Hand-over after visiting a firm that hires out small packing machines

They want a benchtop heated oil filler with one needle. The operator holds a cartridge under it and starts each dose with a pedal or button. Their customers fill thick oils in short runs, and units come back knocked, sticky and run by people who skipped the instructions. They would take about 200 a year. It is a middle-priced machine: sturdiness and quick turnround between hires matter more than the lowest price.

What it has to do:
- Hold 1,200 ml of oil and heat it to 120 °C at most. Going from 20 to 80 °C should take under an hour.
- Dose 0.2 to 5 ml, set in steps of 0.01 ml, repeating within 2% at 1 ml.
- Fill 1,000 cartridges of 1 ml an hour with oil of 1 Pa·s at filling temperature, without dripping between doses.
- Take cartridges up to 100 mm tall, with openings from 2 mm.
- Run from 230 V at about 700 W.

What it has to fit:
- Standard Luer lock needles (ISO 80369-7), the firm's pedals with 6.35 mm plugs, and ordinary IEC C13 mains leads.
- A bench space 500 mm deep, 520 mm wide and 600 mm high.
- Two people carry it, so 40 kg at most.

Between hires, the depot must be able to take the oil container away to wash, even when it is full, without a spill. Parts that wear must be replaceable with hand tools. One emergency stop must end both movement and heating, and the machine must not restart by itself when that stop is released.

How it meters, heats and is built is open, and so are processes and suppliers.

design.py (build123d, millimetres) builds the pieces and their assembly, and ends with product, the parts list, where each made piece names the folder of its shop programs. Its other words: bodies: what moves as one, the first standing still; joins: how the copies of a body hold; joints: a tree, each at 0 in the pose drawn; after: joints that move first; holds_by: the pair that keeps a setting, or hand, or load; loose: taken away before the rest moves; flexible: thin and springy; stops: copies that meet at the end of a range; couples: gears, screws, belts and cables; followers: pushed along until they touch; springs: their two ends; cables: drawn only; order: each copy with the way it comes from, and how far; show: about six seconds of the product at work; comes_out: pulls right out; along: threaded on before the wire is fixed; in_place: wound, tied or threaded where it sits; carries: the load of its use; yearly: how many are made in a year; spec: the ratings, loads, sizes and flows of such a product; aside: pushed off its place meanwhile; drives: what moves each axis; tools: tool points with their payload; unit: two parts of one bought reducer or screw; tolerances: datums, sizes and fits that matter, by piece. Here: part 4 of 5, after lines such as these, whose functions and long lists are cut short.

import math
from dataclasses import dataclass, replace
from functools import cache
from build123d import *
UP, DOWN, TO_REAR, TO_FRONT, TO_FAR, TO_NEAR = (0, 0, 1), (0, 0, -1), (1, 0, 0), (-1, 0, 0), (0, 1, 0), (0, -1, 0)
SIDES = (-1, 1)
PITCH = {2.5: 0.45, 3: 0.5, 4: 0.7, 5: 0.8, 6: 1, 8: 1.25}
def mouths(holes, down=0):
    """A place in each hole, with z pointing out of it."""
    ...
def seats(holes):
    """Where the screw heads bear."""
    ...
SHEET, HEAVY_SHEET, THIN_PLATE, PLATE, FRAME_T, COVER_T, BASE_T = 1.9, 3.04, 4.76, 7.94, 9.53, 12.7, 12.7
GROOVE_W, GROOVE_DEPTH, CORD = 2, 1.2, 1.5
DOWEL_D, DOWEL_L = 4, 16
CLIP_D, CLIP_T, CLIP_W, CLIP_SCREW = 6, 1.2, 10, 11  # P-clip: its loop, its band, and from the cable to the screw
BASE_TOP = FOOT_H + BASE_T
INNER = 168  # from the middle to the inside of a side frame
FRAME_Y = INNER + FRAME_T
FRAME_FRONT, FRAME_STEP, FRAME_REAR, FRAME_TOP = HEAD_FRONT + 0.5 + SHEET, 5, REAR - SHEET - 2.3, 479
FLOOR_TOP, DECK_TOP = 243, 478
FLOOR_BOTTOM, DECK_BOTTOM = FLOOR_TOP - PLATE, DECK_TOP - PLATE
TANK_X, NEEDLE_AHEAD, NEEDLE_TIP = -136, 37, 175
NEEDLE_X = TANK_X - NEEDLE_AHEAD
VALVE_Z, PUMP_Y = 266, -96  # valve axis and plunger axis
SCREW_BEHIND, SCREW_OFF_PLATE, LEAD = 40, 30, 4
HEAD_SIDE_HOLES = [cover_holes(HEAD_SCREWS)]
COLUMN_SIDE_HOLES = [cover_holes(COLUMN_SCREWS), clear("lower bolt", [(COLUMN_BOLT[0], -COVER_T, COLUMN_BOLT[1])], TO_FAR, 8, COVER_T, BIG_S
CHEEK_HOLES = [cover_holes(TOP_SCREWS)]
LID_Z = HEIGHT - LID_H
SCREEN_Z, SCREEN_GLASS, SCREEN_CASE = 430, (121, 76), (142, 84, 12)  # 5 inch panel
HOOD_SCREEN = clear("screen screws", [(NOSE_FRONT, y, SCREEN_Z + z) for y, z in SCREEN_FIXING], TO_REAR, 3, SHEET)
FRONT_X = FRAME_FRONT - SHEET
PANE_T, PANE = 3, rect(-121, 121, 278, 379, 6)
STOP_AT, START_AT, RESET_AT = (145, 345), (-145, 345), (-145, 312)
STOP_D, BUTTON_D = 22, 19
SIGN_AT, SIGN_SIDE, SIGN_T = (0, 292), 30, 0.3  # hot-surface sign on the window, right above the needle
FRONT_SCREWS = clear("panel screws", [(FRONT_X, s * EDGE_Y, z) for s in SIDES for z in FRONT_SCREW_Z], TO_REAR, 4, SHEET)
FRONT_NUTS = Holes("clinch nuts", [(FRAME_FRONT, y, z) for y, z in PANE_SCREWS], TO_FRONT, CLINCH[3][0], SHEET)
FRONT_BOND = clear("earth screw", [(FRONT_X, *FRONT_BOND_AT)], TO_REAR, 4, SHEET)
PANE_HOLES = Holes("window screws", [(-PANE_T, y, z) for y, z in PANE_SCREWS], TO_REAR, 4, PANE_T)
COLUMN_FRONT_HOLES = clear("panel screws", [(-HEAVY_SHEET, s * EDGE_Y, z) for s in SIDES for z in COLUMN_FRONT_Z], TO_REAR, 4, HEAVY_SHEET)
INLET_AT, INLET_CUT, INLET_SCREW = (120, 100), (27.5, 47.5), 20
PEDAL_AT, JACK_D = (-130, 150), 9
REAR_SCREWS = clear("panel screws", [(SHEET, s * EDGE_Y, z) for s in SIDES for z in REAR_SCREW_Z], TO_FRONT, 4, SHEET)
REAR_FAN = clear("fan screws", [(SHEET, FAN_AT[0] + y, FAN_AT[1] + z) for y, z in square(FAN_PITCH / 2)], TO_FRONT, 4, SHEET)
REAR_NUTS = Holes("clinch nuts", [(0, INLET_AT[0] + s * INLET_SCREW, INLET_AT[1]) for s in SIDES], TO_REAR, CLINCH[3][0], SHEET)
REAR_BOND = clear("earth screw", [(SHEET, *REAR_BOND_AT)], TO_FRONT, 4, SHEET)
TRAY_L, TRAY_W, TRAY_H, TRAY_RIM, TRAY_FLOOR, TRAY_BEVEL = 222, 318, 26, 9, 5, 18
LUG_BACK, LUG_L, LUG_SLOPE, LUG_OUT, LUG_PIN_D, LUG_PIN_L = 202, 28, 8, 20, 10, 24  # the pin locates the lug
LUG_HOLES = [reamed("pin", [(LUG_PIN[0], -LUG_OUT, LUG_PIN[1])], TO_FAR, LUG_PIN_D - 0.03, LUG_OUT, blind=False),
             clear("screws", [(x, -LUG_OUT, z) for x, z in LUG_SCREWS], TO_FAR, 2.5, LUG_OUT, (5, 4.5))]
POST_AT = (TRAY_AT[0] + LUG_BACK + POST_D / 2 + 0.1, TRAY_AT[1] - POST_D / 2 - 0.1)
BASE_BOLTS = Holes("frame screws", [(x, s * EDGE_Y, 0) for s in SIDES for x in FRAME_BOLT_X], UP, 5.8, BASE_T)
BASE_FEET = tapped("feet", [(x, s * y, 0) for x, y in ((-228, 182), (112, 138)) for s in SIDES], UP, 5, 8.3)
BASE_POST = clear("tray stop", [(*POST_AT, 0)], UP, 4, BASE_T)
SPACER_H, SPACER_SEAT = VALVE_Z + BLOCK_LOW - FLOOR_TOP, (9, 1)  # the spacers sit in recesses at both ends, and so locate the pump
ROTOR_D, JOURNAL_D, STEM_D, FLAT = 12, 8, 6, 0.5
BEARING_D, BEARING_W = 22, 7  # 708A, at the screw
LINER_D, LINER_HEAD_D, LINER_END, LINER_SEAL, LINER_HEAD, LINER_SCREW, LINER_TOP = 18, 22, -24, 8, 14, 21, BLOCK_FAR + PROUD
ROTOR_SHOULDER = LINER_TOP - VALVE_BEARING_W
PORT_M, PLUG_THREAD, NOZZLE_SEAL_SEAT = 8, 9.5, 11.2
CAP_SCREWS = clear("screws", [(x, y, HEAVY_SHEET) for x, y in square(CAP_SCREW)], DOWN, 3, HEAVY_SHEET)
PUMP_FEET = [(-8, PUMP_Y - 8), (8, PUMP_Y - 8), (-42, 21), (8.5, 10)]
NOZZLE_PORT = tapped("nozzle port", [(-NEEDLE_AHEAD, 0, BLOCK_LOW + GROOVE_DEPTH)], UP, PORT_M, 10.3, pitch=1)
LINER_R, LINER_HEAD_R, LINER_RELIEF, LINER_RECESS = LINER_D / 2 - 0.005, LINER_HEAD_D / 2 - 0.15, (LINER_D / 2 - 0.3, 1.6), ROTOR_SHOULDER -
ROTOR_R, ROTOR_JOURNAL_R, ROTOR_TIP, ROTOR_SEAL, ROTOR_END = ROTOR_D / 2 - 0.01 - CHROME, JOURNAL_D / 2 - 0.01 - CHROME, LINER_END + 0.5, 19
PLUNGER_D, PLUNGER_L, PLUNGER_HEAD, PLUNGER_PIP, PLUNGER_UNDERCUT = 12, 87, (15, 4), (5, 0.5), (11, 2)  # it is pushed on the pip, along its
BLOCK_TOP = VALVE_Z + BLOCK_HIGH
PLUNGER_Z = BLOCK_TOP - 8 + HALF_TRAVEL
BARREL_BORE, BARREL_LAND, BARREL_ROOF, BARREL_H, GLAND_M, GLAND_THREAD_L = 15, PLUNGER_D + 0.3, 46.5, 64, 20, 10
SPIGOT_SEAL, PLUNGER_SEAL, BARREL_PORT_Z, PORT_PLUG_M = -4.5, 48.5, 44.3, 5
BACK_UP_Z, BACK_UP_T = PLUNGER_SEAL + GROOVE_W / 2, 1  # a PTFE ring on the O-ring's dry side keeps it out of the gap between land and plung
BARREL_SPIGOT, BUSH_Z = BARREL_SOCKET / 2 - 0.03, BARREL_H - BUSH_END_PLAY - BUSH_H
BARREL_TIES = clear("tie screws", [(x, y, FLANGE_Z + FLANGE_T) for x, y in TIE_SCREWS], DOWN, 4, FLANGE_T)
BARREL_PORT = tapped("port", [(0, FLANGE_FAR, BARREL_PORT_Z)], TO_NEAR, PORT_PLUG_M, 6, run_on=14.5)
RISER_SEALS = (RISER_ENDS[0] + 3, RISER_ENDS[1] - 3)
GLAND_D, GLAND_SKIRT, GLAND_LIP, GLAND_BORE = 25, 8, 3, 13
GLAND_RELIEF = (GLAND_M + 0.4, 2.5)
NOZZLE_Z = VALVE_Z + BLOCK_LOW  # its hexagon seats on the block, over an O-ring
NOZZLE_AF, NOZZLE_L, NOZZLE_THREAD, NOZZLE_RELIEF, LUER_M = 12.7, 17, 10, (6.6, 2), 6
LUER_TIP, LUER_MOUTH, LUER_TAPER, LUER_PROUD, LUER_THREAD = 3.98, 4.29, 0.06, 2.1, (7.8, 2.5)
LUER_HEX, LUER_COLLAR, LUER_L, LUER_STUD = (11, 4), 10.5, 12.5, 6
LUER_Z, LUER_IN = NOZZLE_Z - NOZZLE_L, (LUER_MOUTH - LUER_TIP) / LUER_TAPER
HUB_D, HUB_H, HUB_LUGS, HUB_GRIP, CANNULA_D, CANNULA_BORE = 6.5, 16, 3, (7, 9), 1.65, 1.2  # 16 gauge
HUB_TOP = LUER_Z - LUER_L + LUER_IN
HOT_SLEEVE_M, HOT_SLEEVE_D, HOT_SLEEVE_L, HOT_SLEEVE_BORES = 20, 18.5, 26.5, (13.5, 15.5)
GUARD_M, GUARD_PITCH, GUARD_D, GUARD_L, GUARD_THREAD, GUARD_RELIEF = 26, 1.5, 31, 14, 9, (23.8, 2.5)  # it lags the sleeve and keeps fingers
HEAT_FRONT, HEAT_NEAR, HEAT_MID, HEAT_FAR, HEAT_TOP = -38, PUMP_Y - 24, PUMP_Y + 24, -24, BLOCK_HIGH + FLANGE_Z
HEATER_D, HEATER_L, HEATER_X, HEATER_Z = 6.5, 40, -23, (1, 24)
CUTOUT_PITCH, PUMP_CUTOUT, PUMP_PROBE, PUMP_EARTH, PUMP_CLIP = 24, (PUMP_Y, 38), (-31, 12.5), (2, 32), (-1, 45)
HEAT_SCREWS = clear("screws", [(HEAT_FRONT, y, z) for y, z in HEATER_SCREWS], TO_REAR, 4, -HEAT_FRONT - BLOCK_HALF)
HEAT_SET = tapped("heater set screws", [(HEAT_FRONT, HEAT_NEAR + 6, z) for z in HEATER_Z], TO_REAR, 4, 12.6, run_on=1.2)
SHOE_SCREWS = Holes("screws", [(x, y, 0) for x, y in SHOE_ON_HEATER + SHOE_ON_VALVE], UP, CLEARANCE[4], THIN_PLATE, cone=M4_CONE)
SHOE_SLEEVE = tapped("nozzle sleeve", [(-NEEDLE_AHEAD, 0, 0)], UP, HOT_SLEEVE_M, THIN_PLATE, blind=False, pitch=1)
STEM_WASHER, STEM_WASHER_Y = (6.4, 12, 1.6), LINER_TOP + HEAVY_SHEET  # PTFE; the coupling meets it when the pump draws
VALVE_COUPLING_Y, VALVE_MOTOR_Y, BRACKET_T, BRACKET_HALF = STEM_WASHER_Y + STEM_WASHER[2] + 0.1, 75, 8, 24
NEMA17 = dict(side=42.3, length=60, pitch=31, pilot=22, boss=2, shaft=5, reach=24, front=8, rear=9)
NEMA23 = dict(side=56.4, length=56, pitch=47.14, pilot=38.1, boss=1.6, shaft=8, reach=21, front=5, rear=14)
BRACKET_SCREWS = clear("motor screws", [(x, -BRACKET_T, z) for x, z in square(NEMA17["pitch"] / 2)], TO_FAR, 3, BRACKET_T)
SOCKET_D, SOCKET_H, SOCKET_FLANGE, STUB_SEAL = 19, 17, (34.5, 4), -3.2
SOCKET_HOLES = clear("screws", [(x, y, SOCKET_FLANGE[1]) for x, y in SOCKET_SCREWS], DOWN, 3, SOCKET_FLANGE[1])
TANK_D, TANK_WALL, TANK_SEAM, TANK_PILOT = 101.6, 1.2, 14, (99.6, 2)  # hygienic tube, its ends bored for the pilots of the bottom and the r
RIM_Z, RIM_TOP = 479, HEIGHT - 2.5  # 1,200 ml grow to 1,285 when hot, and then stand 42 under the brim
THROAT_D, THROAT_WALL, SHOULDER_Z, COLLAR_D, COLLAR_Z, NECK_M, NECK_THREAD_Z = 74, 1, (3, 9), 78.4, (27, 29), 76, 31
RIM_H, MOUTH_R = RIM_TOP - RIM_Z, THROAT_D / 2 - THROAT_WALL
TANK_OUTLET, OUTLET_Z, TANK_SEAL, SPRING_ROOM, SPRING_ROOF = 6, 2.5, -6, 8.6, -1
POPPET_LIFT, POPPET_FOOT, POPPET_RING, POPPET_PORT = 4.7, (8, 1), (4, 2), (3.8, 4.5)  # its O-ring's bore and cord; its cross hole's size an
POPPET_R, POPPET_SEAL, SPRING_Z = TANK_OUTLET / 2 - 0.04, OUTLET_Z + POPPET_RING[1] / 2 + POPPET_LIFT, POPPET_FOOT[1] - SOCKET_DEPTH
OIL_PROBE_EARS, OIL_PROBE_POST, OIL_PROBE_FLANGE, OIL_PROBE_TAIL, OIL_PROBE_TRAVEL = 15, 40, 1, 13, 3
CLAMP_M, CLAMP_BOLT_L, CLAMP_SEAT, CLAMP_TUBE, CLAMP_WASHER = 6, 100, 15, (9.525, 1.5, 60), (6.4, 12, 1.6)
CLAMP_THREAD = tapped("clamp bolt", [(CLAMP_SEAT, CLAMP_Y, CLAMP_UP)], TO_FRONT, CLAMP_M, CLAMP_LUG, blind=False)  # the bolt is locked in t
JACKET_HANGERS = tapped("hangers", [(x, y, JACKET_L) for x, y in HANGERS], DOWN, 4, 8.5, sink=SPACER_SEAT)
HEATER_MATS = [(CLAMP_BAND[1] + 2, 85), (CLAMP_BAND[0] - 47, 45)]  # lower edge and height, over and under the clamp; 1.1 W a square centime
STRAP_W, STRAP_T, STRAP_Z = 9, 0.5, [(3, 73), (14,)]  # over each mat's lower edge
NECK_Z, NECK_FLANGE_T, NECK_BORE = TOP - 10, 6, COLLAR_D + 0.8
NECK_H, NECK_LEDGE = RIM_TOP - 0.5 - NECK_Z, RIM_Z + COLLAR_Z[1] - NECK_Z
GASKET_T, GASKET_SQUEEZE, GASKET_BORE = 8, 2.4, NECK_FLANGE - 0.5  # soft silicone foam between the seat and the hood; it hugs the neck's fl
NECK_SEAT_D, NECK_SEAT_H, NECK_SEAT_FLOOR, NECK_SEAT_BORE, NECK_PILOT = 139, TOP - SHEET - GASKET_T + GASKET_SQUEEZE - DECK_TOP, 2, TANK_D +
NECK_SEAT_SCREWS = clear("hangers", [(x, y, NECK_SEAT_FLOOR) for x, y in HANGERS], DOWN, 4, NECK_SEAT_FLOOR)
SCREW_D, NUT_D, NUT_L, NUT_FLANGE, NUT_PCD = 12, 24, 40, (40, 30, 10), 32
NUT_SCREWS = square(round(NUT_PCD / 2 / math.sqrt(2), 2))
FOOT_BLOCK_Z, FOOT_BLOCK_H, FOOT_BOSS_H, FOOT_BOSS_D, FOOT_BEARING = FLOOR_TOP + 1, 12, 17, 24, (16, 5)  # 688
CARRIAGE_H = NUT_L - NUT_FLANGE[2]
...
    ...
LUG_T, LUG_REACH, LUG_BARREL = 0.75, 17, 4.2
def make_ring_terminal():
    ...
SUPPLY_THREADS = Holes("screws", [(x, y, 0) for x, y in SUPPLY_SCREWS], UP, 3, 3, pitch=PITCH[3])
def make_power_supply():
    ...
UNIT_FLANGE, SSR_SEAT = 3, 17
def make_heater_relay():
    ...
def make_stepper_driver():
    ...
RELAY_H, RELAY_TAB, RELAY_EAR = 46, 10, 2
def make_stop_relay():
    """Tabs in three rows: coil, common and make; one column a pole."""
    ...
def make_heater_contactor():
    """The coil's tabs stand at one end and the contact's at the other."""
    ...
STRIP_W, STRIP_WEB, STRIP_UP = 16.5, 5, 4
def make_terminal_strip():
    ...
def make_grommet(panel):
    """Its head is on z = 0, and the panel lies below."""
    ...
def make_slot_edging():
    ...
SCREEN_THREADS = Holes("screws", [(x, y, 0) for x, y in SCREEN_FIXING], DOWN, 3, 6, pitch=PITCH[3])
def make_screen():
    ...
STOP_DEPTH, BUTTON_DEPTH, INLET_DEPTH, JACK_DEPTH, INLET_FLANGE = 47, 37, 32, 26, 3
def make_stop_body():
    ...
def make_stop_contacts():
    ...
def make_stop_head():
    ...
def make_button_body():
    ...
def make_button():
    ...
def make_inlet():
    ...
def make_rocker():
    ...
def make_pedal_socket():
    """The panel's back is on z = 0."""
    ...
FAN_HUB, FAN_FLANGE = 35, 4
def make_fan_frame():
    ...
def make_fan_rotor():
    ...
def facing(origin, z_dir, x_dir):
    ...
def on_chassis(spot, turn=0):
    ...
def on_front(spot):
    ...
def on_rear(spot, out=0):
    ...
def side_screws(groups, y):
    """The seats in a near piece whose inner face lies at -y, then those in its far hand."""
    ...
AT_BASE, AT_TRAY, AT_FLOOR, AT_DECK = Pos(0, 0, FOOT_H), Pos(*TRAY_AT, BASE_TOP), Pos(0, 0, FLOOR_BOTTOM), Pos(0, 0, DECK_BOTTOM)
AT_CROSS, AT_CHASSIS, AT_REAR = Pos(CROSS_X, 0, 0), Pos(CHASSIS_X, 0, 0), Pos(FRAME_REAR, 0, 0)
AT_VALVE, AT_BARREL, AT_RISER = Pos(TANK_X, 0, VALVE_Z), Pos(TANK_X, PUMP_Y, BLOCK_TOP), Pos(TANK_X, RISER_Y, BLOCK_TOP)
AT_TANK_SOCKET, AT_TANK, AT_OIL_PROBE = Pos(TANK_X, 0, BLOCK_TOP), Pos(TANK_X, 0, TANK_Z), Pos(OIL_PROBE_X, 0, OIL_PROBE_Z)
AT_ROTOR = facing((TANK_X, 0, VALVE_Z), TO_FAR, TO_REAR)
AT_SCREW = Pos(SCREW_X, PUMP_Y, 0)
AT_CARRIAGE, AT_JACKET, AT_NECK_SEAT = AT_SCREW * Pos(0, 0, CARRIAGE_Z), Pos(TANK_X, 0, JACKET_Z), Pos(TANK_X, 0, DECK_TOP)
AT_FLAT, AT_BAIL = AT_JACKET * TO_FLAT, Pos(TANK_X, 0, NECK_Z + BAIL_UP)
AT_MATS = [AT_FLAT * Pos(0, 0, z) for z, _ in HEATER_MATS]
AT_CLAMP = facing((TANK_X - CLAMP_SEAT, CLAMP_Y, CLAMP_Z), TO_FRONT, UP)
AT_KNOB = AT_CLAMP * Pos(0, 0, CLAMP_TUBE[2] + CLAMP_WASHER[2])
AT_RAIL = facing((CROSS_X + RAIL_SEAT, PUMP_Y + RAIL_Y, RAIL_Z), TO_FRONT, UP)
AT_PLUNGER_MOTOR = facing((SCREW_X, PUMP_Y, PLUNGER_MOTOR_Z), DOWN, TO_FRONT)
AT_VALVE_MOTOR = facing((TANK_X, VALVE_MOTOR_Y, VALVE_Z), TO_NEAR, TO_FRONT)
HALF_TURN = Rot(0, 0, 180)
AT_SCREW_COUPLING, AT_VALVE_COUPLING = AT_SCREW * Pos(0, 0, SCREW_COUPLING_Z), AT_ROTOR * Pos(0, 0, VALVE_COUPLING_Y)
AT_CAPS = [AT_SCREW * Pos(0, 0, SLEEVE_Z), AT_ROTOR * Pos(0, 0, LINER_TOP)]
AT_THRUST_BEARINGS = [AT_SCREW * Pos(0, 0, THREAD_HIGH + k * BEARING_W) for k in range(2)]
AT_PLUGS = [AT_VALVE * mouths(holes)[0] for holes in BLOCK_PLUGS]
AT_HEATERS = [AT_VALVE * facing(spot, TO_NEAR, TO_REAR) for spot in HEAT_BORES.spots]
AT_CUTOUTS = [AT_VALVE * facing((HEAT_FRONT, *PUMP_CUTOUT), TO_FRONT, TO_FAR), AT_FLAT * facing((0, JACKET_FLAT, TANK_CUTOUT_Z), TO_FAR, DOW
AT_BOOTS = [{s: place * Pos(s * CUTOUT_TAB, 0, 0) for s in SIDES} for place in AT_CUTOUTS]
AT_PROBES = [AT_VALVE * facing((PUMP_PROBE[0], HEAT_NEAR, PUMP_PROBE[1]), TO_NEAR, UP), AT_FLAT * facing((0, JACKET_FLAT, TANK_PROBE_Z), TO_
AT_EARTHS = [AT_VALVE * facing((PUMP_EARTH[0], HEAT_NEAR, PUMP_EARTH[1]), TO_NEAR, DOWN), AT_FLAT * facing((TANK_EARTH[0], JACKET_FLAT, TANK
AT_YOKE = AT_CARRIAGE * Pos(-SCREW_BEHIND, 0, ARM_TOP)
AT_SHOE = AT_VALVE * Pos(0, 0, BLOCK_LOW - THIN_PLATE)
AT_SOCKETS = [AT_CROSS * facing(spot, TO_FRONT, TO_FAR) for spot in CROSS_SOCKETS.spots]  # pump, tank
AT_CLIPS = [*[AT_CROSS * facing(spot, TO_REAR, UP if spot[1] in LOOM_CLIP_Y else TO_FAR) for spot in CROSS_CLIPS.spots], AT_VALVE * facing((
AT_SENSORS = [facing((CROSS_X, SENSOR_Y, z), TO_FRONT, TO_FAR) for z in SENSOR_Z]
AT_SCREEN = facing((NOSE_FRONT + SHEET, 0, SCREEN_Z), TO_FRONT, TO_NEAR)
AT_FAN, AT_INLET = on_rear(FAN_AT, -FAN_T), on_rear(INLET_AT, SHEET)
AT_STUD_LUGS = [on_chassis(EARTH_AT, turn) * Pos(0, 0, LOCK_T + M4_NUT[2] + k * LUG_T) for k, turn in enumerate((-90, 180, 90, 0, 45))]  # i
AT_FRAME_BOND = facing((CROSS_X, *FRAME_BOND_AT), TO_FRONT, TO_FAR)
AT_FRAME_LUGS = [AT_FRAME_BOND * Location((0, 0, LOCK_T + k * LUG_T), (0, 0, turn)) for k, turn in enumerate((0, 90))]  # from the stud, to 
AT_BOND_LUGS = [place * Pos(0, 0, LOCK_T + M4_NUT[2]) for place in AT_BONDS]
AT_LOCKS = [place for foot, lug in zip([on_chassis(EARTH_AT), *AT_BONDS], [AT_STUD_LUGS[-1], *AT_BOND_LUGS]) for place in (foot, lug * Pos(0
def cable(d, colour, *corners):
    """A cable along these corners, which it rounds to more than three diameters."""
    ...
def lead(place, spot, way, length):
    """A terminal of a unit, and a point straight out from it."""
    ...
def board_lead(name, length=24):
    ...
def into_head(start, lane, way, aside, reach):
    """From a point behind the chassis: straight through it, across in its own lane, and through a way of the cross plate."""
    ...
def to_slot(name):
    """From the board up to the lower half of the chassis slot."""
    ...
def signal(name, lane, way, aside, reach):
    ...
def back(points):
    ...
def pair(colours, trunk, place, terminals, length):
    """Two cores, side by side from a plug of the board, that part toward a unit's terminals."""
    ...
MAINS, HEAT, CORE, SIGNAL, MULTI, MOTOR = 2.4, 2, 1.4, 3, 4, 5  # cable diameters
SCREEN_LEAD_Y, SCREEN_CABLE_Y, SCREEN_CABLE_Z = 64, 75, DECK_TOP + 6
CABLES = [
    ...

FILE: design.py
    cable(SIGNAL, "grey", *to_slot("screen"), (-12, *to_slot("screen")[-1][1:]), (-12, -30, 262), (-40, SCREEN_CABLE_Y, 262), (-40, SCREEN_CABLE_Y, SCREEN_CABLE_Z),
          (-180, SCREEN_CABLE_Y, SCREEN_CABLE_Z), *back(lead(AT_SCREEN, (-SCREEN_LEAD_Y, SCREEN_CASE[1] / 2, -SCREEN_CASE[2] / 2), TO_FAR, SCREEN_CABLE_Z - SCREEN_Z - SCREEN_CASE[1] / 2))),
    cable(SIGNAL, "white", *signal("tank probe", -25, "far signals", (-4, -2), -100), *back(lead(AT_PROBES[1], (0, 0, PROBE_H), UP, 32))),
    cable(SIGNAL, "white", *board_lead("oil probe", 31), *into_head((80, -63, SLOT[2] + 7), -20, "oil probe", (0, -5), -90), *back(lead(AT_OIL_PROBE, (0, 0, -OIL_PROBE_TAIL), DOWN, 13))),
    *pair(("red", "white"), signal("stop", -18, "far signals", (4, -2), -140), on_front(STOP_AT), [(5, s * 14, -STOP_DEPTH) for s in SIDES], 14),
]

# ================================================================ assembly

if __name__ == "__main__":
    cap, button, dowel = make_cap_screw, make_button_screw, make_pin(DOWEL_D, DOWEL_L)
    spacer, motor_spacer, encoder, foot = make_insulating_spacer(), make_motor_spacer(), make_encoder(), make_foot()
    inner_ring, outer_ring = make_inner_ring(BEARING_D, BEARING_W), make_outer_ring(BEARING_D, BEARING_W)

    plug, heater, cutout, probe, sensor, terminal = make_screw_plug(PORT_M), make_cartridge_heater(), make_cutout(), make_probe(), make_limit_sensor(), make_ring_terminal()
    way_grommet, grommet, standoff, driver, heater_relay = make_grommet(FRAME_T), make_grommet(HEAVY_SHEET), make_standoff(3, 5.5, STANDOFF_H), make_stepper_driver(), make_heater_relay()
    button_body, button_cap, lock_washer, boot, post = make_button_body(), make_button(), make_washer(4.3, 8, LOCK_T), make_tab_boot(), make_standoff(4, 7, OIL_PROBE_POST)
    clip, strap, heater_socket, heater_plug, shoe_screw = make_cable_clip(), make_heater_strap(), make_heater_socket(), make_heater_plug(), make_countersunk_screw(4, 12)
    assembly = Compound(children=[
        AT_BASE * make_base(),  # Base-1
        *[AT_BASE * place * Rot(180, 0, 0) * foot for place in mouths(BASE_FEET)],  # Foot
        *[AT_BASE * place * button(5, 10) for place in mouths(BASE_FEET, -FOOT_SEAT)],  # Foot screw
        *[place * Pos(0, 0, -DOWEL_L / 2) * dowel for place in side_screws([FRAME_FOOT_PIN], INNER)],  # Base dowel
        *[AT_BASE * place * button(5, 25) for place in seats(BASE_BOLTS)],  # Base screw
        Pos(*POST_AT, BASE_TOP) * make_tray_stop(),  # Tray stop-1
        AT_BASE * seats(BASE_POST)[0] * button(4, 20),  # Tray stop screw-1
        AT_TRAY * make_tray(),  # Tray-1
        AT_TRAY * Pos(0, 0, TRAY_FLOOR) * make_mat(),  # Mat-1
        AT_TRAY * make_tray_lug(),  # Tray lug-1
        AT_TRAY * mouths(LUG_HOLES[0], LUG_PIN_L)[0] * make_pin(LUG_PIN_D, LUG_PIN_L),  # Lug pin-1
        *[AT_TRAY * place * cap(2.5, 20) for place in seats(LUG_HOLES[1])],  # Lug screw
        Pos(0, -INNER, 0) * make_near_frame(),  # Near frame-1
        Pos(0, INNER, 0) * make_far_frame(),  # Far frame-1
        *[place * cap(5, 16) for place in side_screws([FRAME_CROSS], INNER)],  # Cross plate screw
        *[place * Pos(0, 0, -DOWEL_L / 2) * dowel for place in side_screws([FRAME_PIN], INNER)],  # Frame dowel
        *[place * cap(4, 16) for place in side_screws([FRAME_PLATES], INNER)],  # Frame screw
        *[place * cap(4, 12) for place in side_screws([FRAME_CHASSIS], INNER)],  # Chassis screw
        AT_FLOOR * make_floor(),  # Floor-1
        *[AT_FLOOR * place * button(5, 20) for place in seats(FLOOR_CROSS)],  # Floor screw
        AT_DECK * make_deck(),  # Deck-1
        *[AT_DECK * place * button(4, 16) for place in seats(DECK_CROSS)],  # Deck screw
        AT_CROSS * make_cross_plate(),  # Cross plate-1
        *[AT_CROSS * place * way_grommet for place in mouths(CROSS_WAYS)],  # Way grommet
        *[AT_CROSS * mouths(holes, DOWEL_L / 2 + 0.5)[0] * dowel for holes in CROSS_PINS],  # Plate dowel
        *[place * heater_socket for place in AT_SOCKETS],  # Heater socket
        *[place * Pos(0, 0, SOCKET_FACE) * heater_plug for place in AT_SOCKETS],  # Heater plug
        *[place * clip for place in AT_CLIPS],  # Cable clip
        *[place * Pos(0, 0, 2 * CLIP_T) * button(4, 10) for place in AT_CLIPS],  # Clip screw
        # plunger drive
        AT_RAIL * make_rail(),  # Rail-1
        AT_RAIL * make_rail_slider(),  # Rail slider-1
        *[AT_RAIL * Pos(x, 0, RAIL_H - RAIL_SINK) * cap(4, 16) for x in RAIL_HOLES],  # Rail screw
        AT_SCREW * Pos(0, 0, THRUST_Z) * make_thrust_block(),  # Thrust block-1
        AT_SCREW * Pos(0, 0, FOOT_BLOCK_Z) * make_foot_block(),  # Foot block-1
        *[AT_CROSS * place * Rot(180, 0, 0) * cap(5, 20) for place in mouths(CROSS_BLOCKS, FRAME_T)],  # Block screw
        *[AT_CROSS * place * dowel for place in mouths(CROSS_DOWELS, DOWEL_L / 2)],  # Block dowel
        AT_SCREW * make_ball_screw(),  # Ball screw-1
        AT_CARRIAGE * make_ball_nut(),  # Ball nut-1
        *[AT_CARRIAGE * facing((x, y, -NUT_FLANGE[2]), DOWN, TO_REAR) * cap(4, 20) for x, y in NUT_SCREWS],  # Ball nut screw
        *[place * inner_ring for place in AT_THRUST_BEARINGS],  # Thrust bearing inner ring
        *[place * outer_ring for place in AT_THRUST_BEARINGS],  # Thrust bearing outer ring
        AT_SCREW * Pos(0, 0, THREAD_LOW - FOOT_BEARING[1]) * make_inner_ring(*FOOT_BEARING),  # Foot bearing inner ring-1
        AT_SCREW * Pos(0, 0, THREAD_LOW - FOOT_BEARING[1]) * make_outer_ring(*FOOT_BEARING),  # Foot bearing outer ring-1
        AT_CAPS[0] * make_bearing_cap(),  # Bearing cap-1
        AT_CAPS[1] * make_valve_cap(),  # Valve cap-1
        *[place * seat * cap(3, 8) for place in AT_CAPS for seat in seats(CAP_SCREWS)],  # Cap screw
        AT_SCREW * Pos(0, 0, SLEEVE_Z) * make_bearing_sleeve(),  # Bearing sleeve-1
        AT_SCREW * Pos(0, 0, SLEEVE_Z + SLEEVE_H) * make_lock_nut(),  # Lock nut-1
        AT_SCREW_COUPLING * make_coupling(NEMA23),  # Screw coupling-1
        *[AT_SCREW_COUPLING * place * make_set_screw(4, 6) for place in coupling_screws(NEMA23)],  # Coupling screw
        *[AT_SCREW * Pos(x, y, THRUST_TOP) * motor_spacer for x, y in MOTOR_BOLTS],  # Motor spacer
        *[AT_SCREW * Pos(x, y, PLUNGER_MOTOR_Z + NEMA23["front"]) * cap(5, 65) for x, y in MOTOR_BOLTS],  # Plunger motor screw
        AT_PLUNGER_MOTOR * make_motor_caps(NEMA23),  # Plunger motor caps-1
        AT_PLUNGER_MOTOR * make_motor_stator(NEMA23),  # Plunger motor stator-1
        AT_PLUNGER_MOTOR * HALF_TURN * make_motor_shaft(NEMA23),  # Plunger motor shaft-1
        AT_PLUNGER_MOTOR * Pos(0, 0, -NEMA23["length"]) * encoder,  # Plunger encoder-1
        AT_CARRIAGE * make_carriage(),  # Carriage-1
        *[AT_CARRIAGE * place * cap(4, 16) for place in seats(CARRIAGE_RAIL)],  # Carriage screw
        AT_CARRIAGE * make_plunger_arm(),  # Plunger arm-1
        *[AT_CARRIAGE * place * cap(4, 10) for place in seats(ARM_HOLES)],  # Arm screw
        AT_YOKE * make_plunger_cap(),  # Plunger cap-1
        *[AT_YOKE * place * cap(4, 12) for place in seats(PLUNGER_CAP_SCREWS)],  # Plunger cap screw
        AT_CARRIAGE * Pos(0, CARRIAGE_HALF, 0) * make_flag(),  # Flag-1
        *[AT_CARRIAGE * Pos(0, CARRIAGE_HALF, 0) * place * button(3, 6) for place in seats(FLAG_HOLES)],  # Flag screw
        *[place * sensor for place in AT_SENSORS],  # Limit sensor
        *[AT_CROSS * place * button(3, 8) for place in mouths(CROSS_SENSORS, -SENSOR_BASE)],  # Sensor screw
        # pump and valve
        AT_VALVE * make_valve_block(),  # Valve block-1
        *[Pos(TANK_X + x, y, FLOOR_TOP - SPACER_SEAT[1]) * spacer for x, y in PUMP_FEET],  # Insulating spacer
        *[AT_FLOOR * place * button(4, 20) for place in seats(FLOOR_PUMP)],  # Pump screw
        *[place * plug for place in AT_PLUGS],  # Screw plug
        AT_ROTOR * make_valve_liner(),  # Valve liner-1
        AT_ROTOR * Pos(0, 0, LINER_SEAL) * make_o_ring(15.5),  # Liner O-ring-1
        AT_VALVE * Pos(0, LINER_SCREW, LINER_HEAD_R - FLAT + 6) * make_set_screw(4, 6),  # Liner screw-1
        AT_ROTOR * make_valve_rotor(),  # Valve rotor-1
        AT_ROTOR * Pos(0, 0, ROTOR_SEAL) * make_o_ring(9.5),  # Rotor O-ring-1
        AT_ROTOR * Pos(0, 0, ROTOR_SHOULDER) * make_shaft_washer(),  # Valve bearing shaft washer-1
        AT_ROTOR * Pos(0, 0, ROTOR_SHOULDER) * make_housing_washer(),  # Valve bearing housing washer-1
        AT_ROTOR * Pos(0, 0, STEM_WASHER_Y) * make_washer(*STEM_WASHER),  # Stem washer-1
        AT_VALVE_COUPLING * make_coupling(NEMA17),  # Valve coupling-1
        *[AT_VALVE_COUPLING * place * make_set_screw(4, 6) for place in coupling_screws(NEMA17)],  # Coupling screw
        AT_VALVE * Pos(0, VALVE_MOTOR_Y, 0) * make_motor_bracket(),  # Motor bracket-1
        *[AT_FLOOR * place * button(4, 16) for place in seats(FLOOR_BRACKET)],  # Bracket screw
        *[AT_VALVE * Pos(0, VALVE_MOTOR_Y, 0) * place * cap(3, 12) for place in seats(BRACKET_SCREWS)],  # Valve motor screw
        AT_VALVE_MOTOR * make_motor_caps(NEMA17),  # Valve motor caps-1
        AT_VALVE_MOTOR * make_motor_stator(NEMA17),  # Valve motor stator-1
        AT_VALVE_MOTOR * HALF_TURN * make_motor_shaft(NEMA17),  # Valve motor shaft-1
        AT_VALVE_MOTOR * Pos(0, 0, -NEMA17["length"]) * encoder,  # Valve encoder-1
        AT_BARREL * make_barrel(),  # Barrel-1
        AT_BARREL * Pos(0, 0, SPIGOT_SEAL) * make_o_ring(17.5),  # Barrel O-ring-1
        *[AT_BARREL * place * cap(4, 60) for place in seats(BARREL_TIES)],  # Tie screw
        AT_BARREL * mouths(BARREL_PORT)[0] * make_screw_plug(PORT_PLUG_M),  # Port plug-1
        AT_RISER * make_riser(),  # Riser-1
        *[AT_RISER * Pos(0, 0, z) * make_o_ring(6.5) for z in RISER_SEALS],  # Riser O-ring
        AT_BARREL * Pos(0, 0, BUSH_Z) * make_guide_bush(),  # Guide bush-1
        AT_BARREL * Pos(0, 0, BARREL_H) * make_gland_nut(),  # Gland nut-1
        Pos(TANK_X, PUMP_Y, PLUNGER_Z) * make_plunger(),  # Plunger-1
        AT_BARREL * Pos(0, 0, PLUNGER_SEAL) * make_o_ring(PLUNGER_D),  # Plunger O-ring-1
        AT_BARREL * Pos(0, 0, BACK_UP_Z) * make_back_up_ring(),  # Back-up ring-1
        AT_VALVE * make_heating_block(),  # Heating block-1
        *[AT_VALVE * place * cap(4, 30) for place in seats(HEAT_SCREWS)],  # Heating block screw
        AT_SHOE * make_heat_shoe(),  # Heat shoe-1
        *[AT_SHOE * place * shoe_screw for place in mouths(SHOE_SCREWS)],  # Shoe screw
        *[place * heater for place in AT_HEATERS],  # Cartridge heater
        *[AT_VALVE * place * make_set_screw(4, 10) for place in mouths(HEAT_SET, HEATER_X - HEATER_D / 2 - HEAT_FRONT - 10)],  # Heater set screw
        *[place * cutout for place in AT_CUTOUTS],  # Thermal cut-out
        *[place * Pos(s * CUTOUT_PITCH / 2, 0, CUTOUT_EAR) * button(3, 6) for place in AT_CUTOUTS for s in SIDES],  # Cut-out screw
        *[tabs[s] * boot for tabs in AT_BOOTS for s in SIDES],  # Tab boot
        *[place * probe for place in AT_PROBES],  # Temperature probe
        *[place * terminal for place in AT_EARTHS + AT_STUD_LUGS + AT_FRAME_LUGS + AT_BOND_LUGS],  # Earth terminal
        *[place * Pos(0, 0, LUG_T) * lock_washer for place in AT_EARTHS],  # Toothed lock washer
        *[place * Pos(0, 0, LUG_T + LOCK_T) * button(4, 6) for place in AT_EARTHS],  # Earth screw
        Pos(NEEDLE_X, 0, NOZZLE_Z) * make_nozzle(),  # Nozzle-1
        Pos(NEEDLE_X, 0, NOZZLE_Z + GROOVE_DEPTH / 2) * make_o_ring(PORT_M),  # Nozzle O-ring-1
        Pos(NEEDLE_X, 0, LUER_Z) * make_luer_adapter(),  # Luer adapter-1
        Pos(NEEDLE_X, 0, NOZZLE_Z) * make_nozzle_sleeve(),  # Nozzle sleeve-1
        Pos(NEEDLE_X, 0, HUB_TOP) * make_needle(),  # Needle-1
        Pos(NEEDLE_X, 0, HUB_TOP - HUB_H) * make_cannula_sleeve(),  # Cannula sleeve-1
        Pos(NEEDLE_X, 0, FLOOR_BOTTOM) * make_needle_guard(),  # Needle guard-1
        # tank
        AT_TANK_SOCKET * make_tank_socket(),  # Tank socket-1
        AT_TANK_SOCKET * Pos(0, 0, STUB_SEAL) * make_o_ring(11.5),  # Socket O-ring-1
        *[AT_TANK_SOCKET * place * cap(3, 10) for place in seats(SOCKET_HOLES)],  # Socket screw
        *[AT_FLOOR * place * post for place in mouths(FLOOR_POSTS)],  # Probe post
        AT_OIL_PROBE * make_oil_probe(),  # Oil probe-1
        AT_OIL_PROBE * make_oil_probe_button(),  # Oil probe button-1
        *[AT_FLOOR * place * button(4, 8) for place in mouths(FLOOR_POSTS, -OIL_PROBE_POST - OIL_PROBE_FLANGE)],  # Probe screw
        AT_TANK * make_tank_bottom(),  # Tank bottom-1
        AT_TANK * make_tank_foot(),  # Tank foot-1
        AT_TANK * Pos(0, 0, TANK_SEAM) * make_tank_tube(),  # Tank tube-1
        Pos(TANK_X, 0, RIM_Z) * make_tank_rim(),  # Tank rim-1
        AT_TANK * Pos(0, 0, TANK_SEAL) * make_o_ring(11.5),  # Tank O-ring-1
        AT_TANK * make_poppet(),  # Poppet-1
        AT_TANK * Pos(0, 0, POPPET_SEAL) * make_o_ring(*POPPET_RING),  # Poppet O-ring-1
        AT_TANK * Pos(0, 0, SPRING_Z) * make_poppet_spring(),  # Poppet spring-1
        AT_JACKET * make_jacket(),  # Jacket-1
        AT_MATS[0] * make_heater_mat(HEATER_MATS[0][1]),  # Tank heater-1
        AT_MATS[1] * make_heater_mat(HEATER_MATS[1][1]),  # Lower tank heater-1
        *[place * Pos(0, 0, z) * strap for place, straps in zip(AT_MATS, STRAP_Z) for z in straps],  # Heater strap
        AT_MATS[0] * make_lagging(HEATER_MATS[0][1], STRAP_Z[0]),  # Tank lagging-1
        AT_MATS[1] * make_lagging(HEATER_MATS[1][1], STRAP_Z[1]),  # Lower tank lagging-1
        AT_JACKET * seats(CLAMP_THREAD)[0] * cap(CLAMP_M, CLAMP_BOLT_L),  # Clamp bolt-1
        AT_CLAMP * make_clamp_tube(),  # Clamp tube-1
        AT_CLAMP * Pos(0, 0, CLAMP_TUBE[2]) * make_washer(*CLAMP_WASHER),  # Clamp washer-1
        AT_KNOB * make_clamp_knob(),  # Clamp knob-1
        AT_KNOB * make_clamp_knob_bush(),  # Clamp knob bush-1
        *[AT_JACKET * place * spacer for place in seats(JACKET_HANGERS)],  # Insulating spacer
        AT_NECK_SEAT * make_neck_seat(),  # Neck seat-1
        *[AT_NECK_SEAT * place * button(4, 25) for place in seats(NECK_SEAT_SCREWS)],  # Hanger screw
        AT_NECK_SEAT * Pos(0, 0, NECK_SEAT_H - GASKET_SQUEEZE / 2) * make_neck_gasket(),  # Neck gasket-1
        Pos(TANK_X, 0, NECK_Z) * make_neck(),  # Neck-1
        AT_BAIL * make_bail(),  # Bail-1
        AT_BAIL * make_bail_grip(),  # Bail grip-1
        Pos(TANK_X, 0, LID_Z) * make_lid(),  # Lid-1
        # electrics
        AT_CHASSIS * make_chassis(),  # Chassis-1
        *[AT_CHASSIS * place * make_clinch_nut(4) for holes in CHASSIS_NUTS for place in mouths(holes)],  # Chassis nut
        *[AT_CHASSIS * place * grommet for place in mouths(CHASSIS_GROMMETS)],  # Chassis grommet
        AT_CHASSIS * make_slot_edging(),  # Slot edging-1
        on_chassis(SUPPLY_AT) * make_power_supply(),  # Power supply-1
        *[AT_CHASSIS * place * Rot(180, 0, 0) * cap(3, 5) for place in mouths(CHASSIS_SUPPLY, HEAVY_SHEET)],  # Supply screw
        *[on_chassis(spot) * driver for spot in DRIVER_AT],  # Stepper driver
        *[on_chassis(spot, 90) * heater_relay for spot in SSR_AT],  # Heater relay
        on_chassis(CONTACTOR_AT) * make_heater_contactor(),  # Heater contactor-1
        *[AT_CHASSIS * place * Rot(180, 0, 0) * cap(4, 10) for place in mouths(CHASSIS_UNITS, HEAVY_SHEET + UNIT_FLANGE)],  # Unit screw
        on_chassis(RELAY_AT) * make_stop_relay(),  # Stop relay-1
        *[AT_CHASSIS * place * button(3, 6) for place in mouths(CHASSIS_RELAY, -RELAY_EAR)],  # Relay screw
        on_chassis(STRIP_AT, 90) * make_terminal_strip(),  # Terminal strip-1

        *[AT_CHASSIS * place * cap(2.5, 10) for place in mouths(CHASSIS_STRIP, -STRIP_WEB)],  # Strip screw
        on_chassis(EARTH_AT) * Pos(0, 0, -HEAVY_SHEET) * Rot(180, 0, 0) * cap(4, 16),  # Earth stud-1
        *[place * lock_washer for place in AT_LOCKS + [AT_FRAME_BOND, AT_FRAME_LUGS[1] * Pos(0, 0, LUG_T)]],  # Toothed lock washer
        *[place * Pos(0, 0, LOCK_T) * make_nut(*M4_NUT) for place in AT_LOCKS],  # Earth nut
        *[AT_CHASSIS * place * standoff for place in mouths(CHASSIS_BOARD)],  # Standoff
        on_chassis(BOARD_AT) * Pos(0, 0, STANDOFF_H) * make_controller_board(),  # Controller board-1
        *[AT_CHASSIS * place * button(3, 6) for place in mouths(CHASSIS_BOARD, -STANDOFF_H - BOARD_T)],  # Board screw
        # panels and controls
        Pos(FRAME_STEP, 0, 0) * make_column_front(),  # Column front-1
        *[Pos(FRAME_STEP, 0, 0) * place * button(4, 10) for place in seats(COLUMN_FRONT_HOLES)],  # Panel screw
        make_front_panel(),  # Front panel-1
        *[place * button(4, 10) for place in seats(FRONT_SCREWS)],  # Panel screw
        *[place * make_clinch_nut(3) for place in mouths(FRONT_NUTS)],  # Clinch nut
        Pos(FRONT_X, 0, 0) * make_pump_window(),  # Pump window-1
        *[Pos(FRONT_X, 0, 0) * place * button(3, 8) for place in seats(PANE_HOLES)],  # Window screw
        on_front(SIGN_AT) * Pos(0, 0, PANE_T) * make_hot_sign(),  # Hot sign-1
        on_front(STOP_AT) * make_stop_body(),  # Stop button body-1
        on_front(STOP_AT) * make_stop_head(),  # Stop button head-1
        on_front(STOP_AT) * Pos(0, 0, -SHEET - 6) * make_washer(STOP_D, 29, 6),  # Stop button nut-1
        on_front(STOP_AT) * make_stop_contacts(),  # Stop button contacts-1
        *[on_front(spot) * button_body for spot in (START_AT, RESET_AT)],  # Push button body
        *[on_front(spot) * button_cap for spot in (START_AT, RESET_AT)],  # Push button
        *[on_front(spot) * Pos(0, 0, -SHEET - 3) * make_nut(BUTTON_D, 22, 3) for spot in (START_AT, RESET_AT)],  # Push button nut
        AT_REAR * make_rear_panel(),  # Rear panel-1
        *[AT_REAR * place * button(4, 10) for place in seats(REAR_SCREWS)],  # Panel screw
        *[AT_REAR * place * make_clinch_nut(3) for place in mouths(REAR_NUTS)],  # Clinch nut
        *[place * button(4, 12) for place in (AT_REAR * seats(REAR_BOND)[0], seats(FRONT_BOND)[0], AT_FRAME_LUGS[1] * Pos(0, 0, LUG_T + LOCK_T))],  # Bond screw
        AT_INLET * make_inlet(),  # Mains inlet-1
        AT_INLET * make_rocker(),  # Mains switch rocker-1
        *[AT_INLET * Pos(s * INLET_SCREW, 0, INLET_FLANGE) * button(3, 8) for s in SIDES],  # Inlet screw
        AT_FAN * make_fan_frame(),  # Fan frame-1
        AT_FAN * make_fan_rotor(),  # Fan rotor-1
        *[AT_REAR * place * button(4, 12) for place in seats(REAR_FAN)],  # Fan screw
        *[AT_REAR * place * Rot(180, 0, 0) * make_fan_nut() for place in mouths(REAR_FAN, SHEET + FAN_FLANGE)],  # Fan nut
        on_rear(PEDAL_AT) * make_pedal_socket(),  # Pedal socket-1
        on_rear(PEDAL_AT, SHEET) * make_nut(JACK_D, 12, 2),  # Pedal socket nut-1
        # covers
        Pos(0, -FRAME_Y, 0) * make_near_head_side(),  # Near head side-1
        Pos(0, FRAME_Y, 0) * make_far_head_side(),  # Far head side-1
        Pos(0, -FRAME_Y, 0) * make_near_column_side(),  # Near column side-1
        Pos(0, FRAME_Y, 0) * make_far_column_side(),  # Far column side-1
        Pos(0, -FRAME_Y, 0) * make_near_cheek(),  # Near cheek-1
        Pos(0, FRAME_Y, 0) * make_far_cheek(),  # Far cheek-1
        make_hood(),  # Hood-1
        AT_SCREEN * make_screen(),  # Touch screen-1
        *[place * button(3, 6) for place in seats(HOOD_SCREEN)],  # Screen screw
        *[place * cap(4, 12) for place in side_screws([HEAD_SIDE_HOLES[0], COLUMN_SIDE_HOLES[0], CHEEK_HOLES[0]], FRAME_Y)],  # Cover screw
        *[place * cap(8, 12) for place in side_screws([COLUMN_SIDE_HOLES[1]], FRAME_Y)],  # Column bolt
    ])


# ================================================================ product

def made(material, finish, *names, **more):
    return {name: {"folder": name.lower().replace(" ", "_"), "material": material, "finish": finish, **more} for name in names}


def standard(size, *names, finish="stainless steel", **more):
    return {name: {"bought": size, "finish": finish, **more} for name in names}


def part(unit, material, finish, grams, *threads):
    return {"bought": unit, "material": material, "finish": finish, "grams": grams, **({"threads": list(threads)} if threads else {})}


def thread(male, d, pitch, z0, z1, x=0, y=0):
    return {"male": male, "d": d, "pitch": pitch, "from": [x, y, z0], "to": [x, y, z1]}


def threads(holes):
    return [{"male": False, "d": holes.d, "pitch": holes.pitch, "from": list(spot), "to": list(Vector(spot) + Vector(holes.into) * holes.depth)} for spot in holes.spots]


def copies(name, last, first=1):
    return [f"{name}-{k}" for k in range(first, last + 1)]


def put(names, way=None, travel=40):
    return {"put": names.split(", ") if isinstance(names, str) else names, **({"from": list(way), "travel": travel} if way else {})}


def group(name, *steps):
    return {"group": name, "steps": list(steps)}


AL, AL_SHEET, STAINLESS = "aluminium 6061-T6", "aluminium 5052-H32", "stainless steel 316"
WHITE, BLACK, CHAMPAGNE = "#dcdae0 paint", "#161616 anodised aluminium", "#b89a84 anodised aluminium"
PLUNGER_MOTOR = "NEMA 23 closed-loop stepper motor, 56 x 56, D shaft 8, 1.2 N m, 2.8 A, with 1000-line encoder"
VALVE_MOTOR = "NEMA 17 closed-loop stepper motor, 42 x 60, D shaft 5, 0.65 N m, 2.1 A, with 1000-line encoder and index"
BALL_SCREW = "ball screw and nut 12 x 4, thread 106 long, 8.8 kN"
RAIL = "profile rail and carriage 15, standard, 132 long, 11.4 kN"
THRUST_BEARING = "angular contact ball bearing 708A, 8 x 22 x 7, matched pair"
VALVE_BEARING = "thrust ball bearing F8-16M, 8 x 16 x 5, stainless, high-temperature grease"
OIL_PROBE = "spring-loaded contact temperature sensor NTC 100k, button 10 mm, 2 N, 200 C, with lead"
KNOB = "star knob 32, M6 threaded bush, DIN 6336"
STOP_BUTTON = "mushroom emergency stop switch, 22 mm, latching, 2 NC, 24 V 3 A"
PUSH_BUTTON = "flush push button switch, 19 mm, momentary, 5 A"
INLET = "mains inlet IEC C14 with 5 A slow fuse and two-pole rocker switch, 250 V 10 A"
FAN = "axial fan with brushless motor, 80 x 80 x 25, 24 V 2.4 W, 64 m3/h"
JACK = "pedal jack socket 6.35 mm, panel nut M9"
PLUNGER_MOTOR_PARTS = "Plunger motor caps-1, Plunger motor stator-1, Plunger motor shaft-1, Plunger encoder-1"
VALVE_MOTOR_PARTS = "Valve motor caps-1, Valve motor stator-1, Valve motor shaft-1, Valve encoder-1"
IN_BARREL = [TANK_X, PUMP_Y, BLOCK_TOP - 4]
OFF_FLAT = tuple(AT_PROBES[1].z_axis.direction)

product = {
    "name": "Benchtop heated cartridge oil filler",
    "yearly": 200,
    "pieces": {
        **made(AL, BLACK, "Base", "Near frame", "Far frame", "Tray", "Tray lug", "Tray stop"),
        **made(AL, BLACK, "Floor", threads=threads(FLOOR_GUARD)),
        **made("PTFE", "white plastic", "Needle guard", threads=[thread(True, GUARD_M, GUARD_PITCH, GUARD_RELIEF[1], GUARD_THREAD)]),
        **made(AL, WHITE, "Near head side", "Far head side", "Near column side", "Far column side", "Near cheek", "Far cheek"),
        **made(AL, "aluminium", "Heat shoe", threads=threads(SHOE_SLEEVE)),
        **made(AL, "aluminium", "Nozzle sleeve", threads=[thread(True, HOT_SLEEVE_M, 1, -THIN_PLATE, 0)]),
        **made(AL, "aluminium", "Deck", "Cross plate", "Jacket", "Neck seat", "Heating block", "Motor bracket", "Thrust block", "Foot block", "Carriage", "Plunger arm", "Motor spacer"),
        **made(AL, CHAMPAGNE, "Lid"),
        **made(AL, CHAMPAGNE, "Neck", threads=[thread(False, NECK_M, 1, NECK_LEDGE, NECK_H)]),
        **made(AL_SHEET, WHITE, "Hood", "Front panel", "Rear panel"),
        **made(AL_SHEET, BLACK, "Column front"),
        **made(AL_SHEET, "aluminium", "Chassis"),
        **made(STAINLESS, "stainless steel", "Tank tube", "Tank bottom", "Tank foot", "Tank socket", "Poppet", "Plunger", "Riser"),
        **made(STAINLESS, "stainless steel", "Tank rim", threads=[thread(True, NECK_M, 1, NECK_THREAD_Z, RIM_H)]),
        **made(STAINLESS, "stainless steel", "Valve block", threads=threads(NOZZLE_PORT)),
        **made(STAINLESS, "stainless steel", "Barrel", threads=[thread(True, GLAND_M, 1, BARREL_H - GLAND_THREAD_L, BARREL_H)]),
        **made(STAINLESS, "stainless steel", "Gland nut", threads=[thread(False, GLAND_M, 1, -GLAND_SKIRT, -GLAND_RELIEF[1])]),
        **made(STAINLESS, "stainless steel", "Nozzle", threads=[thread(True, PORT_M, 1, NOZZLE_RELIEF[1], NOZZLE_THREAD)]),
        **made("stainless steel 420", "ground steel", "Valve rotor", "Valve liner"),
        **made("stainless spring steel 301", "stainless steel", "Bail", flexible=True),
        **made("stainless steel 304", "stainless steel", "Bearing cap", "Valve cap", "Bearing sleeve", "Clamp tube", "Flag", "Plunger cap", "Poppet spring"),
        **made("phenolic laminate", "#8a5a2b plastic", "Insulating spacer"),
        **made("PTFE", "white plastic", "Guide bush"),
        **made("PC", "clear", "Pump window"),
        **made("silicone", "black rubber", "Mat"),
        **made("foam", "grey rubber", "Neck gasket"),  # closed-cell silicone
        **made("FR4", "green", "Controller board"),
        "Plunger motor caps": part(PLUNGER_MOTOR, "die-cast aluminium", "aluminium", 106),
        "Plunger motor stator": part(PLUNGER_MOTOR, "laminated steel", "black paint", 585),
        "Plunger motor shaft": part(PLUNGER_MOTOR, "stainless steel 303", "ground steel", 10),
        "Plunger encoder": part(PLUNGER_MOTOR, "PC", "black plastic", 20),
        "Valve motor caps": part(VALVE_MOTOR, "die-cast aluminium", "aluminium", 60, *threads(NEMA17_THREADS)),
        "Valve motor stator": part(VALVE_MOTOR, "laminated steel", "black paint", 430),
        "Valve motor shaft": part(VALVE_MOTOR, "stainless steel 303", "ground steel", 5),
        "Valve encoder": part(VALVE_MOTOR, "PC", "black plastic", 20),
        "Ball screw": part(BALL_SCREW, "bearing steel", "bright steel", 100, thread(True, SCREW_D, LEAD, THREAD_LOW, THREAD_HIGH), thread(True, JOURNAL_D, 1, THRUST_TOP + 1, SCREW_COUPLING_Z - 1)),
        "Ball nut": part(BALL_SCREW, "bearing steel", "grey steel", 137, thread(False, SCREW_D, LEAD, -NUT_FLANGE[2], CARRIAGE_H)),
        "Rail": part(RAIL, "bearing steel", "ground steel", 191),
        "Rail slider": part(RAIL, "bearing steel", "ground steel", 180, *threads(SLIDER_THREADS)),
        "Thrust bearing inner ring": part(THRUST_BEARING, "bearing steel", "ground steel", 4),
        "Thrust bearing outer ring": part(THRUST_BEARING, "bearing steel", "ground steel", 8),
        **standard("BEARING 688", "Foot bearing inner ring", "Foot bearing outer ring"),
        "Valve bearing shaft washer": part(VALVE_BEARING, "stainless bearing steel", "ground steel", 1.6),
        "Valve bearing housing washer": part(VALVE_BEARING, "stainless bearing steel", "ground steel", 2.8),
        "Stem washer": part("ptfe washer M6, 6.4 x 12 x 1.6", "ptfe", "white plastic", 0.28),
        "Screw coupling": part("slit shaft coupling 20 x 25, bores 6 and 8", "aluminium", "#1f5fb4 anodised aluminium", 17, *threads(COUPLING_THREADS)),
        "Valve coupling": part("slit shaft coupling 20 x 25, bores 6 and 5", "aluminium", "#1f5fb4 anodised aluminium", 18, *threads(COUPLING_THREADS)),
        "Limit sensor": part("slotted light barrier sensor, 3.2 mm slot, 5 V, with lead", "PC", "black plastic", 3),
        **standard("ORING 4x2", "Poppet O-ring", finish="brown rubber", material="rubber FKM"),
        **standard("ORING 9.5x1.5", "Rotor O-ring", finish="brown rubber", material="rubber FKM"),
        **standard("ORING 11.5x1.5", "Tank O-ring", "Socket O-ring", finish="brown rubber", material="rubber FKM"),
        **standard("ORING 12x1.5", "Plunger O-ring", finish="brown rubber", material="rubber FKM"),
        **standard("ORING 15.5x1.5", "Liner O-ring", finish="brown rubber", material="rubber FKM"),
        **standard("ORING 17.5x1.5", "Barrel O-ring", finish="brown rubber", material="rubber FKM"),
        **standard("ORING 6.5x1.5", "Riser O-ring", finish="brown rubber", material="rubber FKM"),
        **standard("ORING 8x1.5", "Nozzle O-ring", finish="brown rubber", material="rubber FKM"),
        "Back-up ring": part("ptfe back-up ring 12 x 14.4 x 1, scarf-cut", "ptfe", "white plastic", 0.11) | {"flexible": True},
        "Screw plug": part("screw plug M8x1 with captive FKM seal DIN3869, stainless, hexagon socket 4", STAINLESS, "stainless steel", 5, thread(True, PORT_M, 1, 0, -8)),
        "Port plug": part("screw plug M5 with captive FKM seal, stainless, hexagon socket 2.5", STAINLESS, "stainless steel", 1.5, thread(True, PORT_PLUG_M, PITCH[PORT_PLUG_M], 0, -PLUG_SIZES[PORT_PLUG_M][0])),
        "Luer adapter": part("male Luer lock adapter M6 with captive FKM seal, stainless, hexagon 11", STAINLESS, "stainless steel", 6,
                             thread(True, LUER_M, 1, 0, LUER_STUD), thread(False, *LUER_THREAD, LUER_PROUD - LUER_L, -LUER_HEX[1])),
        "Needle": part("dispensing needle 16 gauge x 35, metal Luer lock hub", STAINLESS, "stainless steel", 4, thread(True, *LUER_THREAD, 0, -HUB_LUGS)),
        "Cannula sleeve": part("ptfe tube 1.6 x 3.2, 25 long", "ptfe", "white plastic", 0.33),
        "Hot sign": part("hot-surface warning sticker ISO 7010 W017, triangle 30", "PC", "yellow plastic", 0.14),
        "Cartridge heater": part("cartridge heater with glass fibre leads, 6.5 x 40, 230 V 100 W", "stainless steel 304", "stainless steel", 7),
        "Tank heater": part("silicone heater mat 313 x 85, 230 V 300 W, plain back, 230 C", "silicone", "#c8501e rubber", 58),
        "Lower tank heater": part("silicone heater mat 313 x 45, 230 V 150 W, plain back, 230 C", "silicone", "#c8501e rubber", 32),
        "Heater strap": part("spring-loaded band clamp 110-130, 9 wide, stainless", "stainless steel 304", "stainless steel", 28) | {"flexible": True},
        "Tank lagging": part("glass fibre insulation wrap 85 wide, 5 thick, foil faced, self-adhesive", "glass fibre felt", "aluminium", 23),
        "Lower tank lagging": part("glass fibre insulation wrap 45 wide, 5 thick, foil faced, self-adhesive", "glass fibre felt", "aluminium", 12),
        "Clamp bolt": part("socket cap screw M6 x 100, threaded up to its head, A2-70", "stainless steel 304", "stainless steel", 21, thread(True, CLAMP_M, 1, 0, -CLAMP_BOLT_L)),
        "Clamp knob": part(KNOB, "pa6, glass-filled", "black plastic", 9),
        "Clamp knob bush": part(KNOB, "zinc steel", "zinc steel", 2.1, thread(False, CLAMP_M, 1, 0, KNOB_THREAD)),
        "Bail grip": part("silicone tube 3 x 6, 80 long", "silicone", "black rubber", 2),
        "Tab boot": part("silicone insulating boot for a flag receptacle 6.3, 250 V, 200 C", "silicone", "white rubber", 0.8),
        "Oil probe": part(OIL_PROBE, "stainless steel 304", "stainless steel", 12),
        "Oil probe button": part(OIL_PROBE, "aluminium", "aluminium", 3),
        "Probe post": part("brass pillar M4 x 40, male and female, hexagon 7", "brass", "brass", 14.4,
                           thread(True, 4, 0.7, 0, -8), thread(False, 4, 0.7, OIL_PROBE_POST, OIL_PROBE_POST - 8)),
        "Thermal cut-out": part("bimetal thermal cut-out, 140 C, opens when hot, hand reset, 250 V 10 A", "phenolic", "black plastic", 6),
        "Temperature probe": part("NTC temperature sensor 100k, M4 screw-in probe, with lead", "stainless steel 304", "stainless steel", 2.2, thread(True, 4, 0.7, 0, -PROBE_THREAD)),
        "Earth terminal": part("crimp ring terminal M4, 0.5-1.5 mm2", "copper", "tin", 0.7),
        "Toothed lock washer": part("toothed lock washer DIN6798 A M4, 4.3 x 8 x 0.5", "spring steel", "zinc steel", 0.14),
        "Power supply": part("enclosed power supply 24 V 150 W, 6.5 A, 159 x 97 x 30", "aluminium", "aluminium", 480, *threads(SUPPLY_THREADS)),
        "Stepper driver": part("closed-loop stepper driver 24 V, 4 A, 118 x 76 x 34", "aluminium", "black paint", 280),
        "Heater relay": part("solid state relay, load 230 V AC 10 A, control 24 V DC", "potted plastic", "white plastic", 103),
        "Stop relay": part("power relay 3 poles 250 V 10 A, coil 24 V DC, flange mount", "PC", "#d8a038 plastic", 60),
        "Heater contactor": part("power relay 1 pole 250 V 30 A, coil 24 V DC, 4 kV from coil to contact, flange mount", "PBT", "black plastic", 90),
        "Heater socket": part("circular panel socket M12 S, 2 poles and earth, 630 V 12 A, thread M16x1.5, with leads", "brass", "nickel", 20,
                              thread(True, *SOCKET_THREAD, 0, -SOCKET_TAIL), thread(False, PLUG_THREAD_M, 1, SOCKET_FACE, SOCKET_FACE - PLUG_IN - 1)),
        "Heater plug": part("circular cable plug M12 S, 2 poles and earth, straight, 630 V 12 A", "PA6", "black plastic", 24, thread(True, PLUG_THREAD_M, 1, 0, -PLUG_IN)),
        "Cable clip": part("P-clip 6 mm, 10 wide, M4, silicone-coated stainless steel", "stainless steel 304", "dark grey rubber", 2.5),
        "Terminal strip": part("terminal strip, 4 poles bridged in pairs, 2.5 mm2, 450 V, 24 A", "PA6", "white plastic", 9),
        "Touch screen": part("serial touch screen display 5 inch, 5 V 2 W", "glass", "black plastic", 170, *threads(SCREEN_THREADS)),
        "Stop button body": part(STOP_BUTTON, "PA6", "yellow plastic", 14, thread(True, STOP_D, 1.5, -13, -0.5)),
        "Stop button head": part(STOP_BUTTON, "PA6", "red plastic", 14),
        "Stop button nut": part(STOP_BUTTON, "PA6", "grey plastic", 4, thread(False, STOP_D, 1.5, 0, 6)),
        "Stop button contacts": part(STOP_BUTTON, "PA6", "grey plastic", 28),
        "Push button body": part(PUSH_BUTTON, "stainless steel 304", "stainless steel", 22, thread(True, BUTTON_D, 1, 0, -16)),
        "Push button": part(PUSH_BUTTON, "stainless steel 304", "stainless steel", 4),
        "Push button nut": part(PUSH_BUTTON, "brass", "nickel", 4, thread(False, BUTTON_D, 1, 0, 3)),
        "Mains inlet": part(INLET, "PA6", "black plastic", 28),
        "Mains switch rocker": part(INLET, "PC", "red plastic", 1.5),
        "Fan frame": part(FAN, "PBT", "black plastic", 44),
        "Fan rotor": part(FAN, "PBT", "dark grey plastic", 30),
        "Pedal socket": part(JACK, "PA6", "black plastic", 8, thread(True, JACK_D, 0.75, 0, 5.5)),
        "Pedal socket nut": part(JACK, "brass", "nickel", 1, thread(False, JACK_D, 0.75, 0, 2)),
        "Foot": part("rubber foot 30 x 8 with moulded-in steel washer, screw hole M5, 20 kg", "rubber", "black rubber", 7),
        "Way grommet": part("open rubber cable grommet 20 x 15, for 9.5 mm plate", "rubber", "black rubber", 3),
        "Chassis grommet": part("open rubber cable grommet 20 x 15, for 3 mm plate", "rubber", "black rubber", 2),
        "Slot edging": part("rubber grommet edging strip for 3 mm panel", "rubber", "black rubber", 6),
        "Standoff": part("brass board standoff M3 x 8, male and female", "brass", "brass", 1.7, thread(True, 3, 0.5, 0, -6), thread(False, 3, 0.5, STANDOFF_H, STANDOFF_H - 6)),
        **standard("ISO2338 4x16", "Base dowel", "Frame dowel", "Block dowel", "Plate dowel"),
        **standard("ISO2338 10x24", "Lug pin", finish="chrome"),
        # Screws on the carriage, couplings, motors and bearing caps go in with removable thread locker.
        **standard("ISO4762 M2.5x10", "Strip screw"),
        **standard("ISO4762 M2.5x20", "Lug screw"),
        **standard("ISO4762 M3x5", "Supply screw"),
        **standard("ISO4762 M3x8", "Cap screw"),
        **standard("ISO4762 M3x10", "Socket screw"),
        **standard("ISO4762 M3x12", "Valve motor screw"),
        **standard("ISO4762 M4x10", "Unit screw", "Arm screw"),
        **standard("ISO4762 M4x12", "Chassis screw", "Plunger cap screw"),
        **standard("ISO4762 M4x12", "Cover screw", finish="blackened steel"),
        **standard("ISO4762 M4x16", "Frame screw", "Earth stud", "Rail screw", "Carriage screw"),
        **standard("ISO4762 M4x20", "Ball nut screw"),
        **standard("ISO4762 M4x30", "Heating block screw"),
        **standard("ISO4762 M4x60", "Tie screw"),
        **standard("ISO4762 M5x16", "Cross plate screw"),
        **standard("ISO4762 M5x20", "Block screw"),
        **standard("ISO4762 M5x65", "Plunger motor screw"),
        **standard("ISO4762 M8x12", "Column bolt", finish="blackened steel"),
        **standard("ISO7380 M3x6", "Flag screw", "Cut-out screw", "Relay screw", "Board screw", "Screen screw"),
        **standard("ISO7380 M3x8", "Sensor screw", "Window screw", "Inlet screw"),
        **standard("ISO7380 M4x6", "Earth screw"),
        **standard("ISO7380 M4x8", "Probe screw"),
        **standard("ISO7380 M4x10", "Panel screw", "Clip screw"),
        **standard("ISO7380 M4x12", "Fan screw", "Bond screw"),
        **standard("ISO7380 M4x16", "Deck screw", "Bracket screw"),
        **standard("ISO7380 M4x20", "Pump screw", "Tray stop screw"),
        **standard("ISO7380 M4x25", "Hanger screw"),
        **standard("ISO7380 M5x10", "Foot screw"),
        **standard("ISO7380 M5x20", "Floor screw"),
        **standard("ISO7380 M5x25", "Base screw"),
        **standard("ISO10642 M4x12", "Shoe screw"),
        **standard("ISO7089 M6", "Clamp washer"),
        **standard("ISO4026 M4x6", "Coupling screw", "Liner screw"),
        **standard("ISO4026 M4x10", "Heater set screw"),
        **standard("ISO4032 M4", "Earth nut"),
        **standard("ISO10511 M4", "Fan nut"),
        **standard("ISO10511 M8x1", "Lock nut"),
        **standard("CLINCH M3", "Clinch nut"),
        **standard("CLINCH M4", "Chassis nut"),
    },
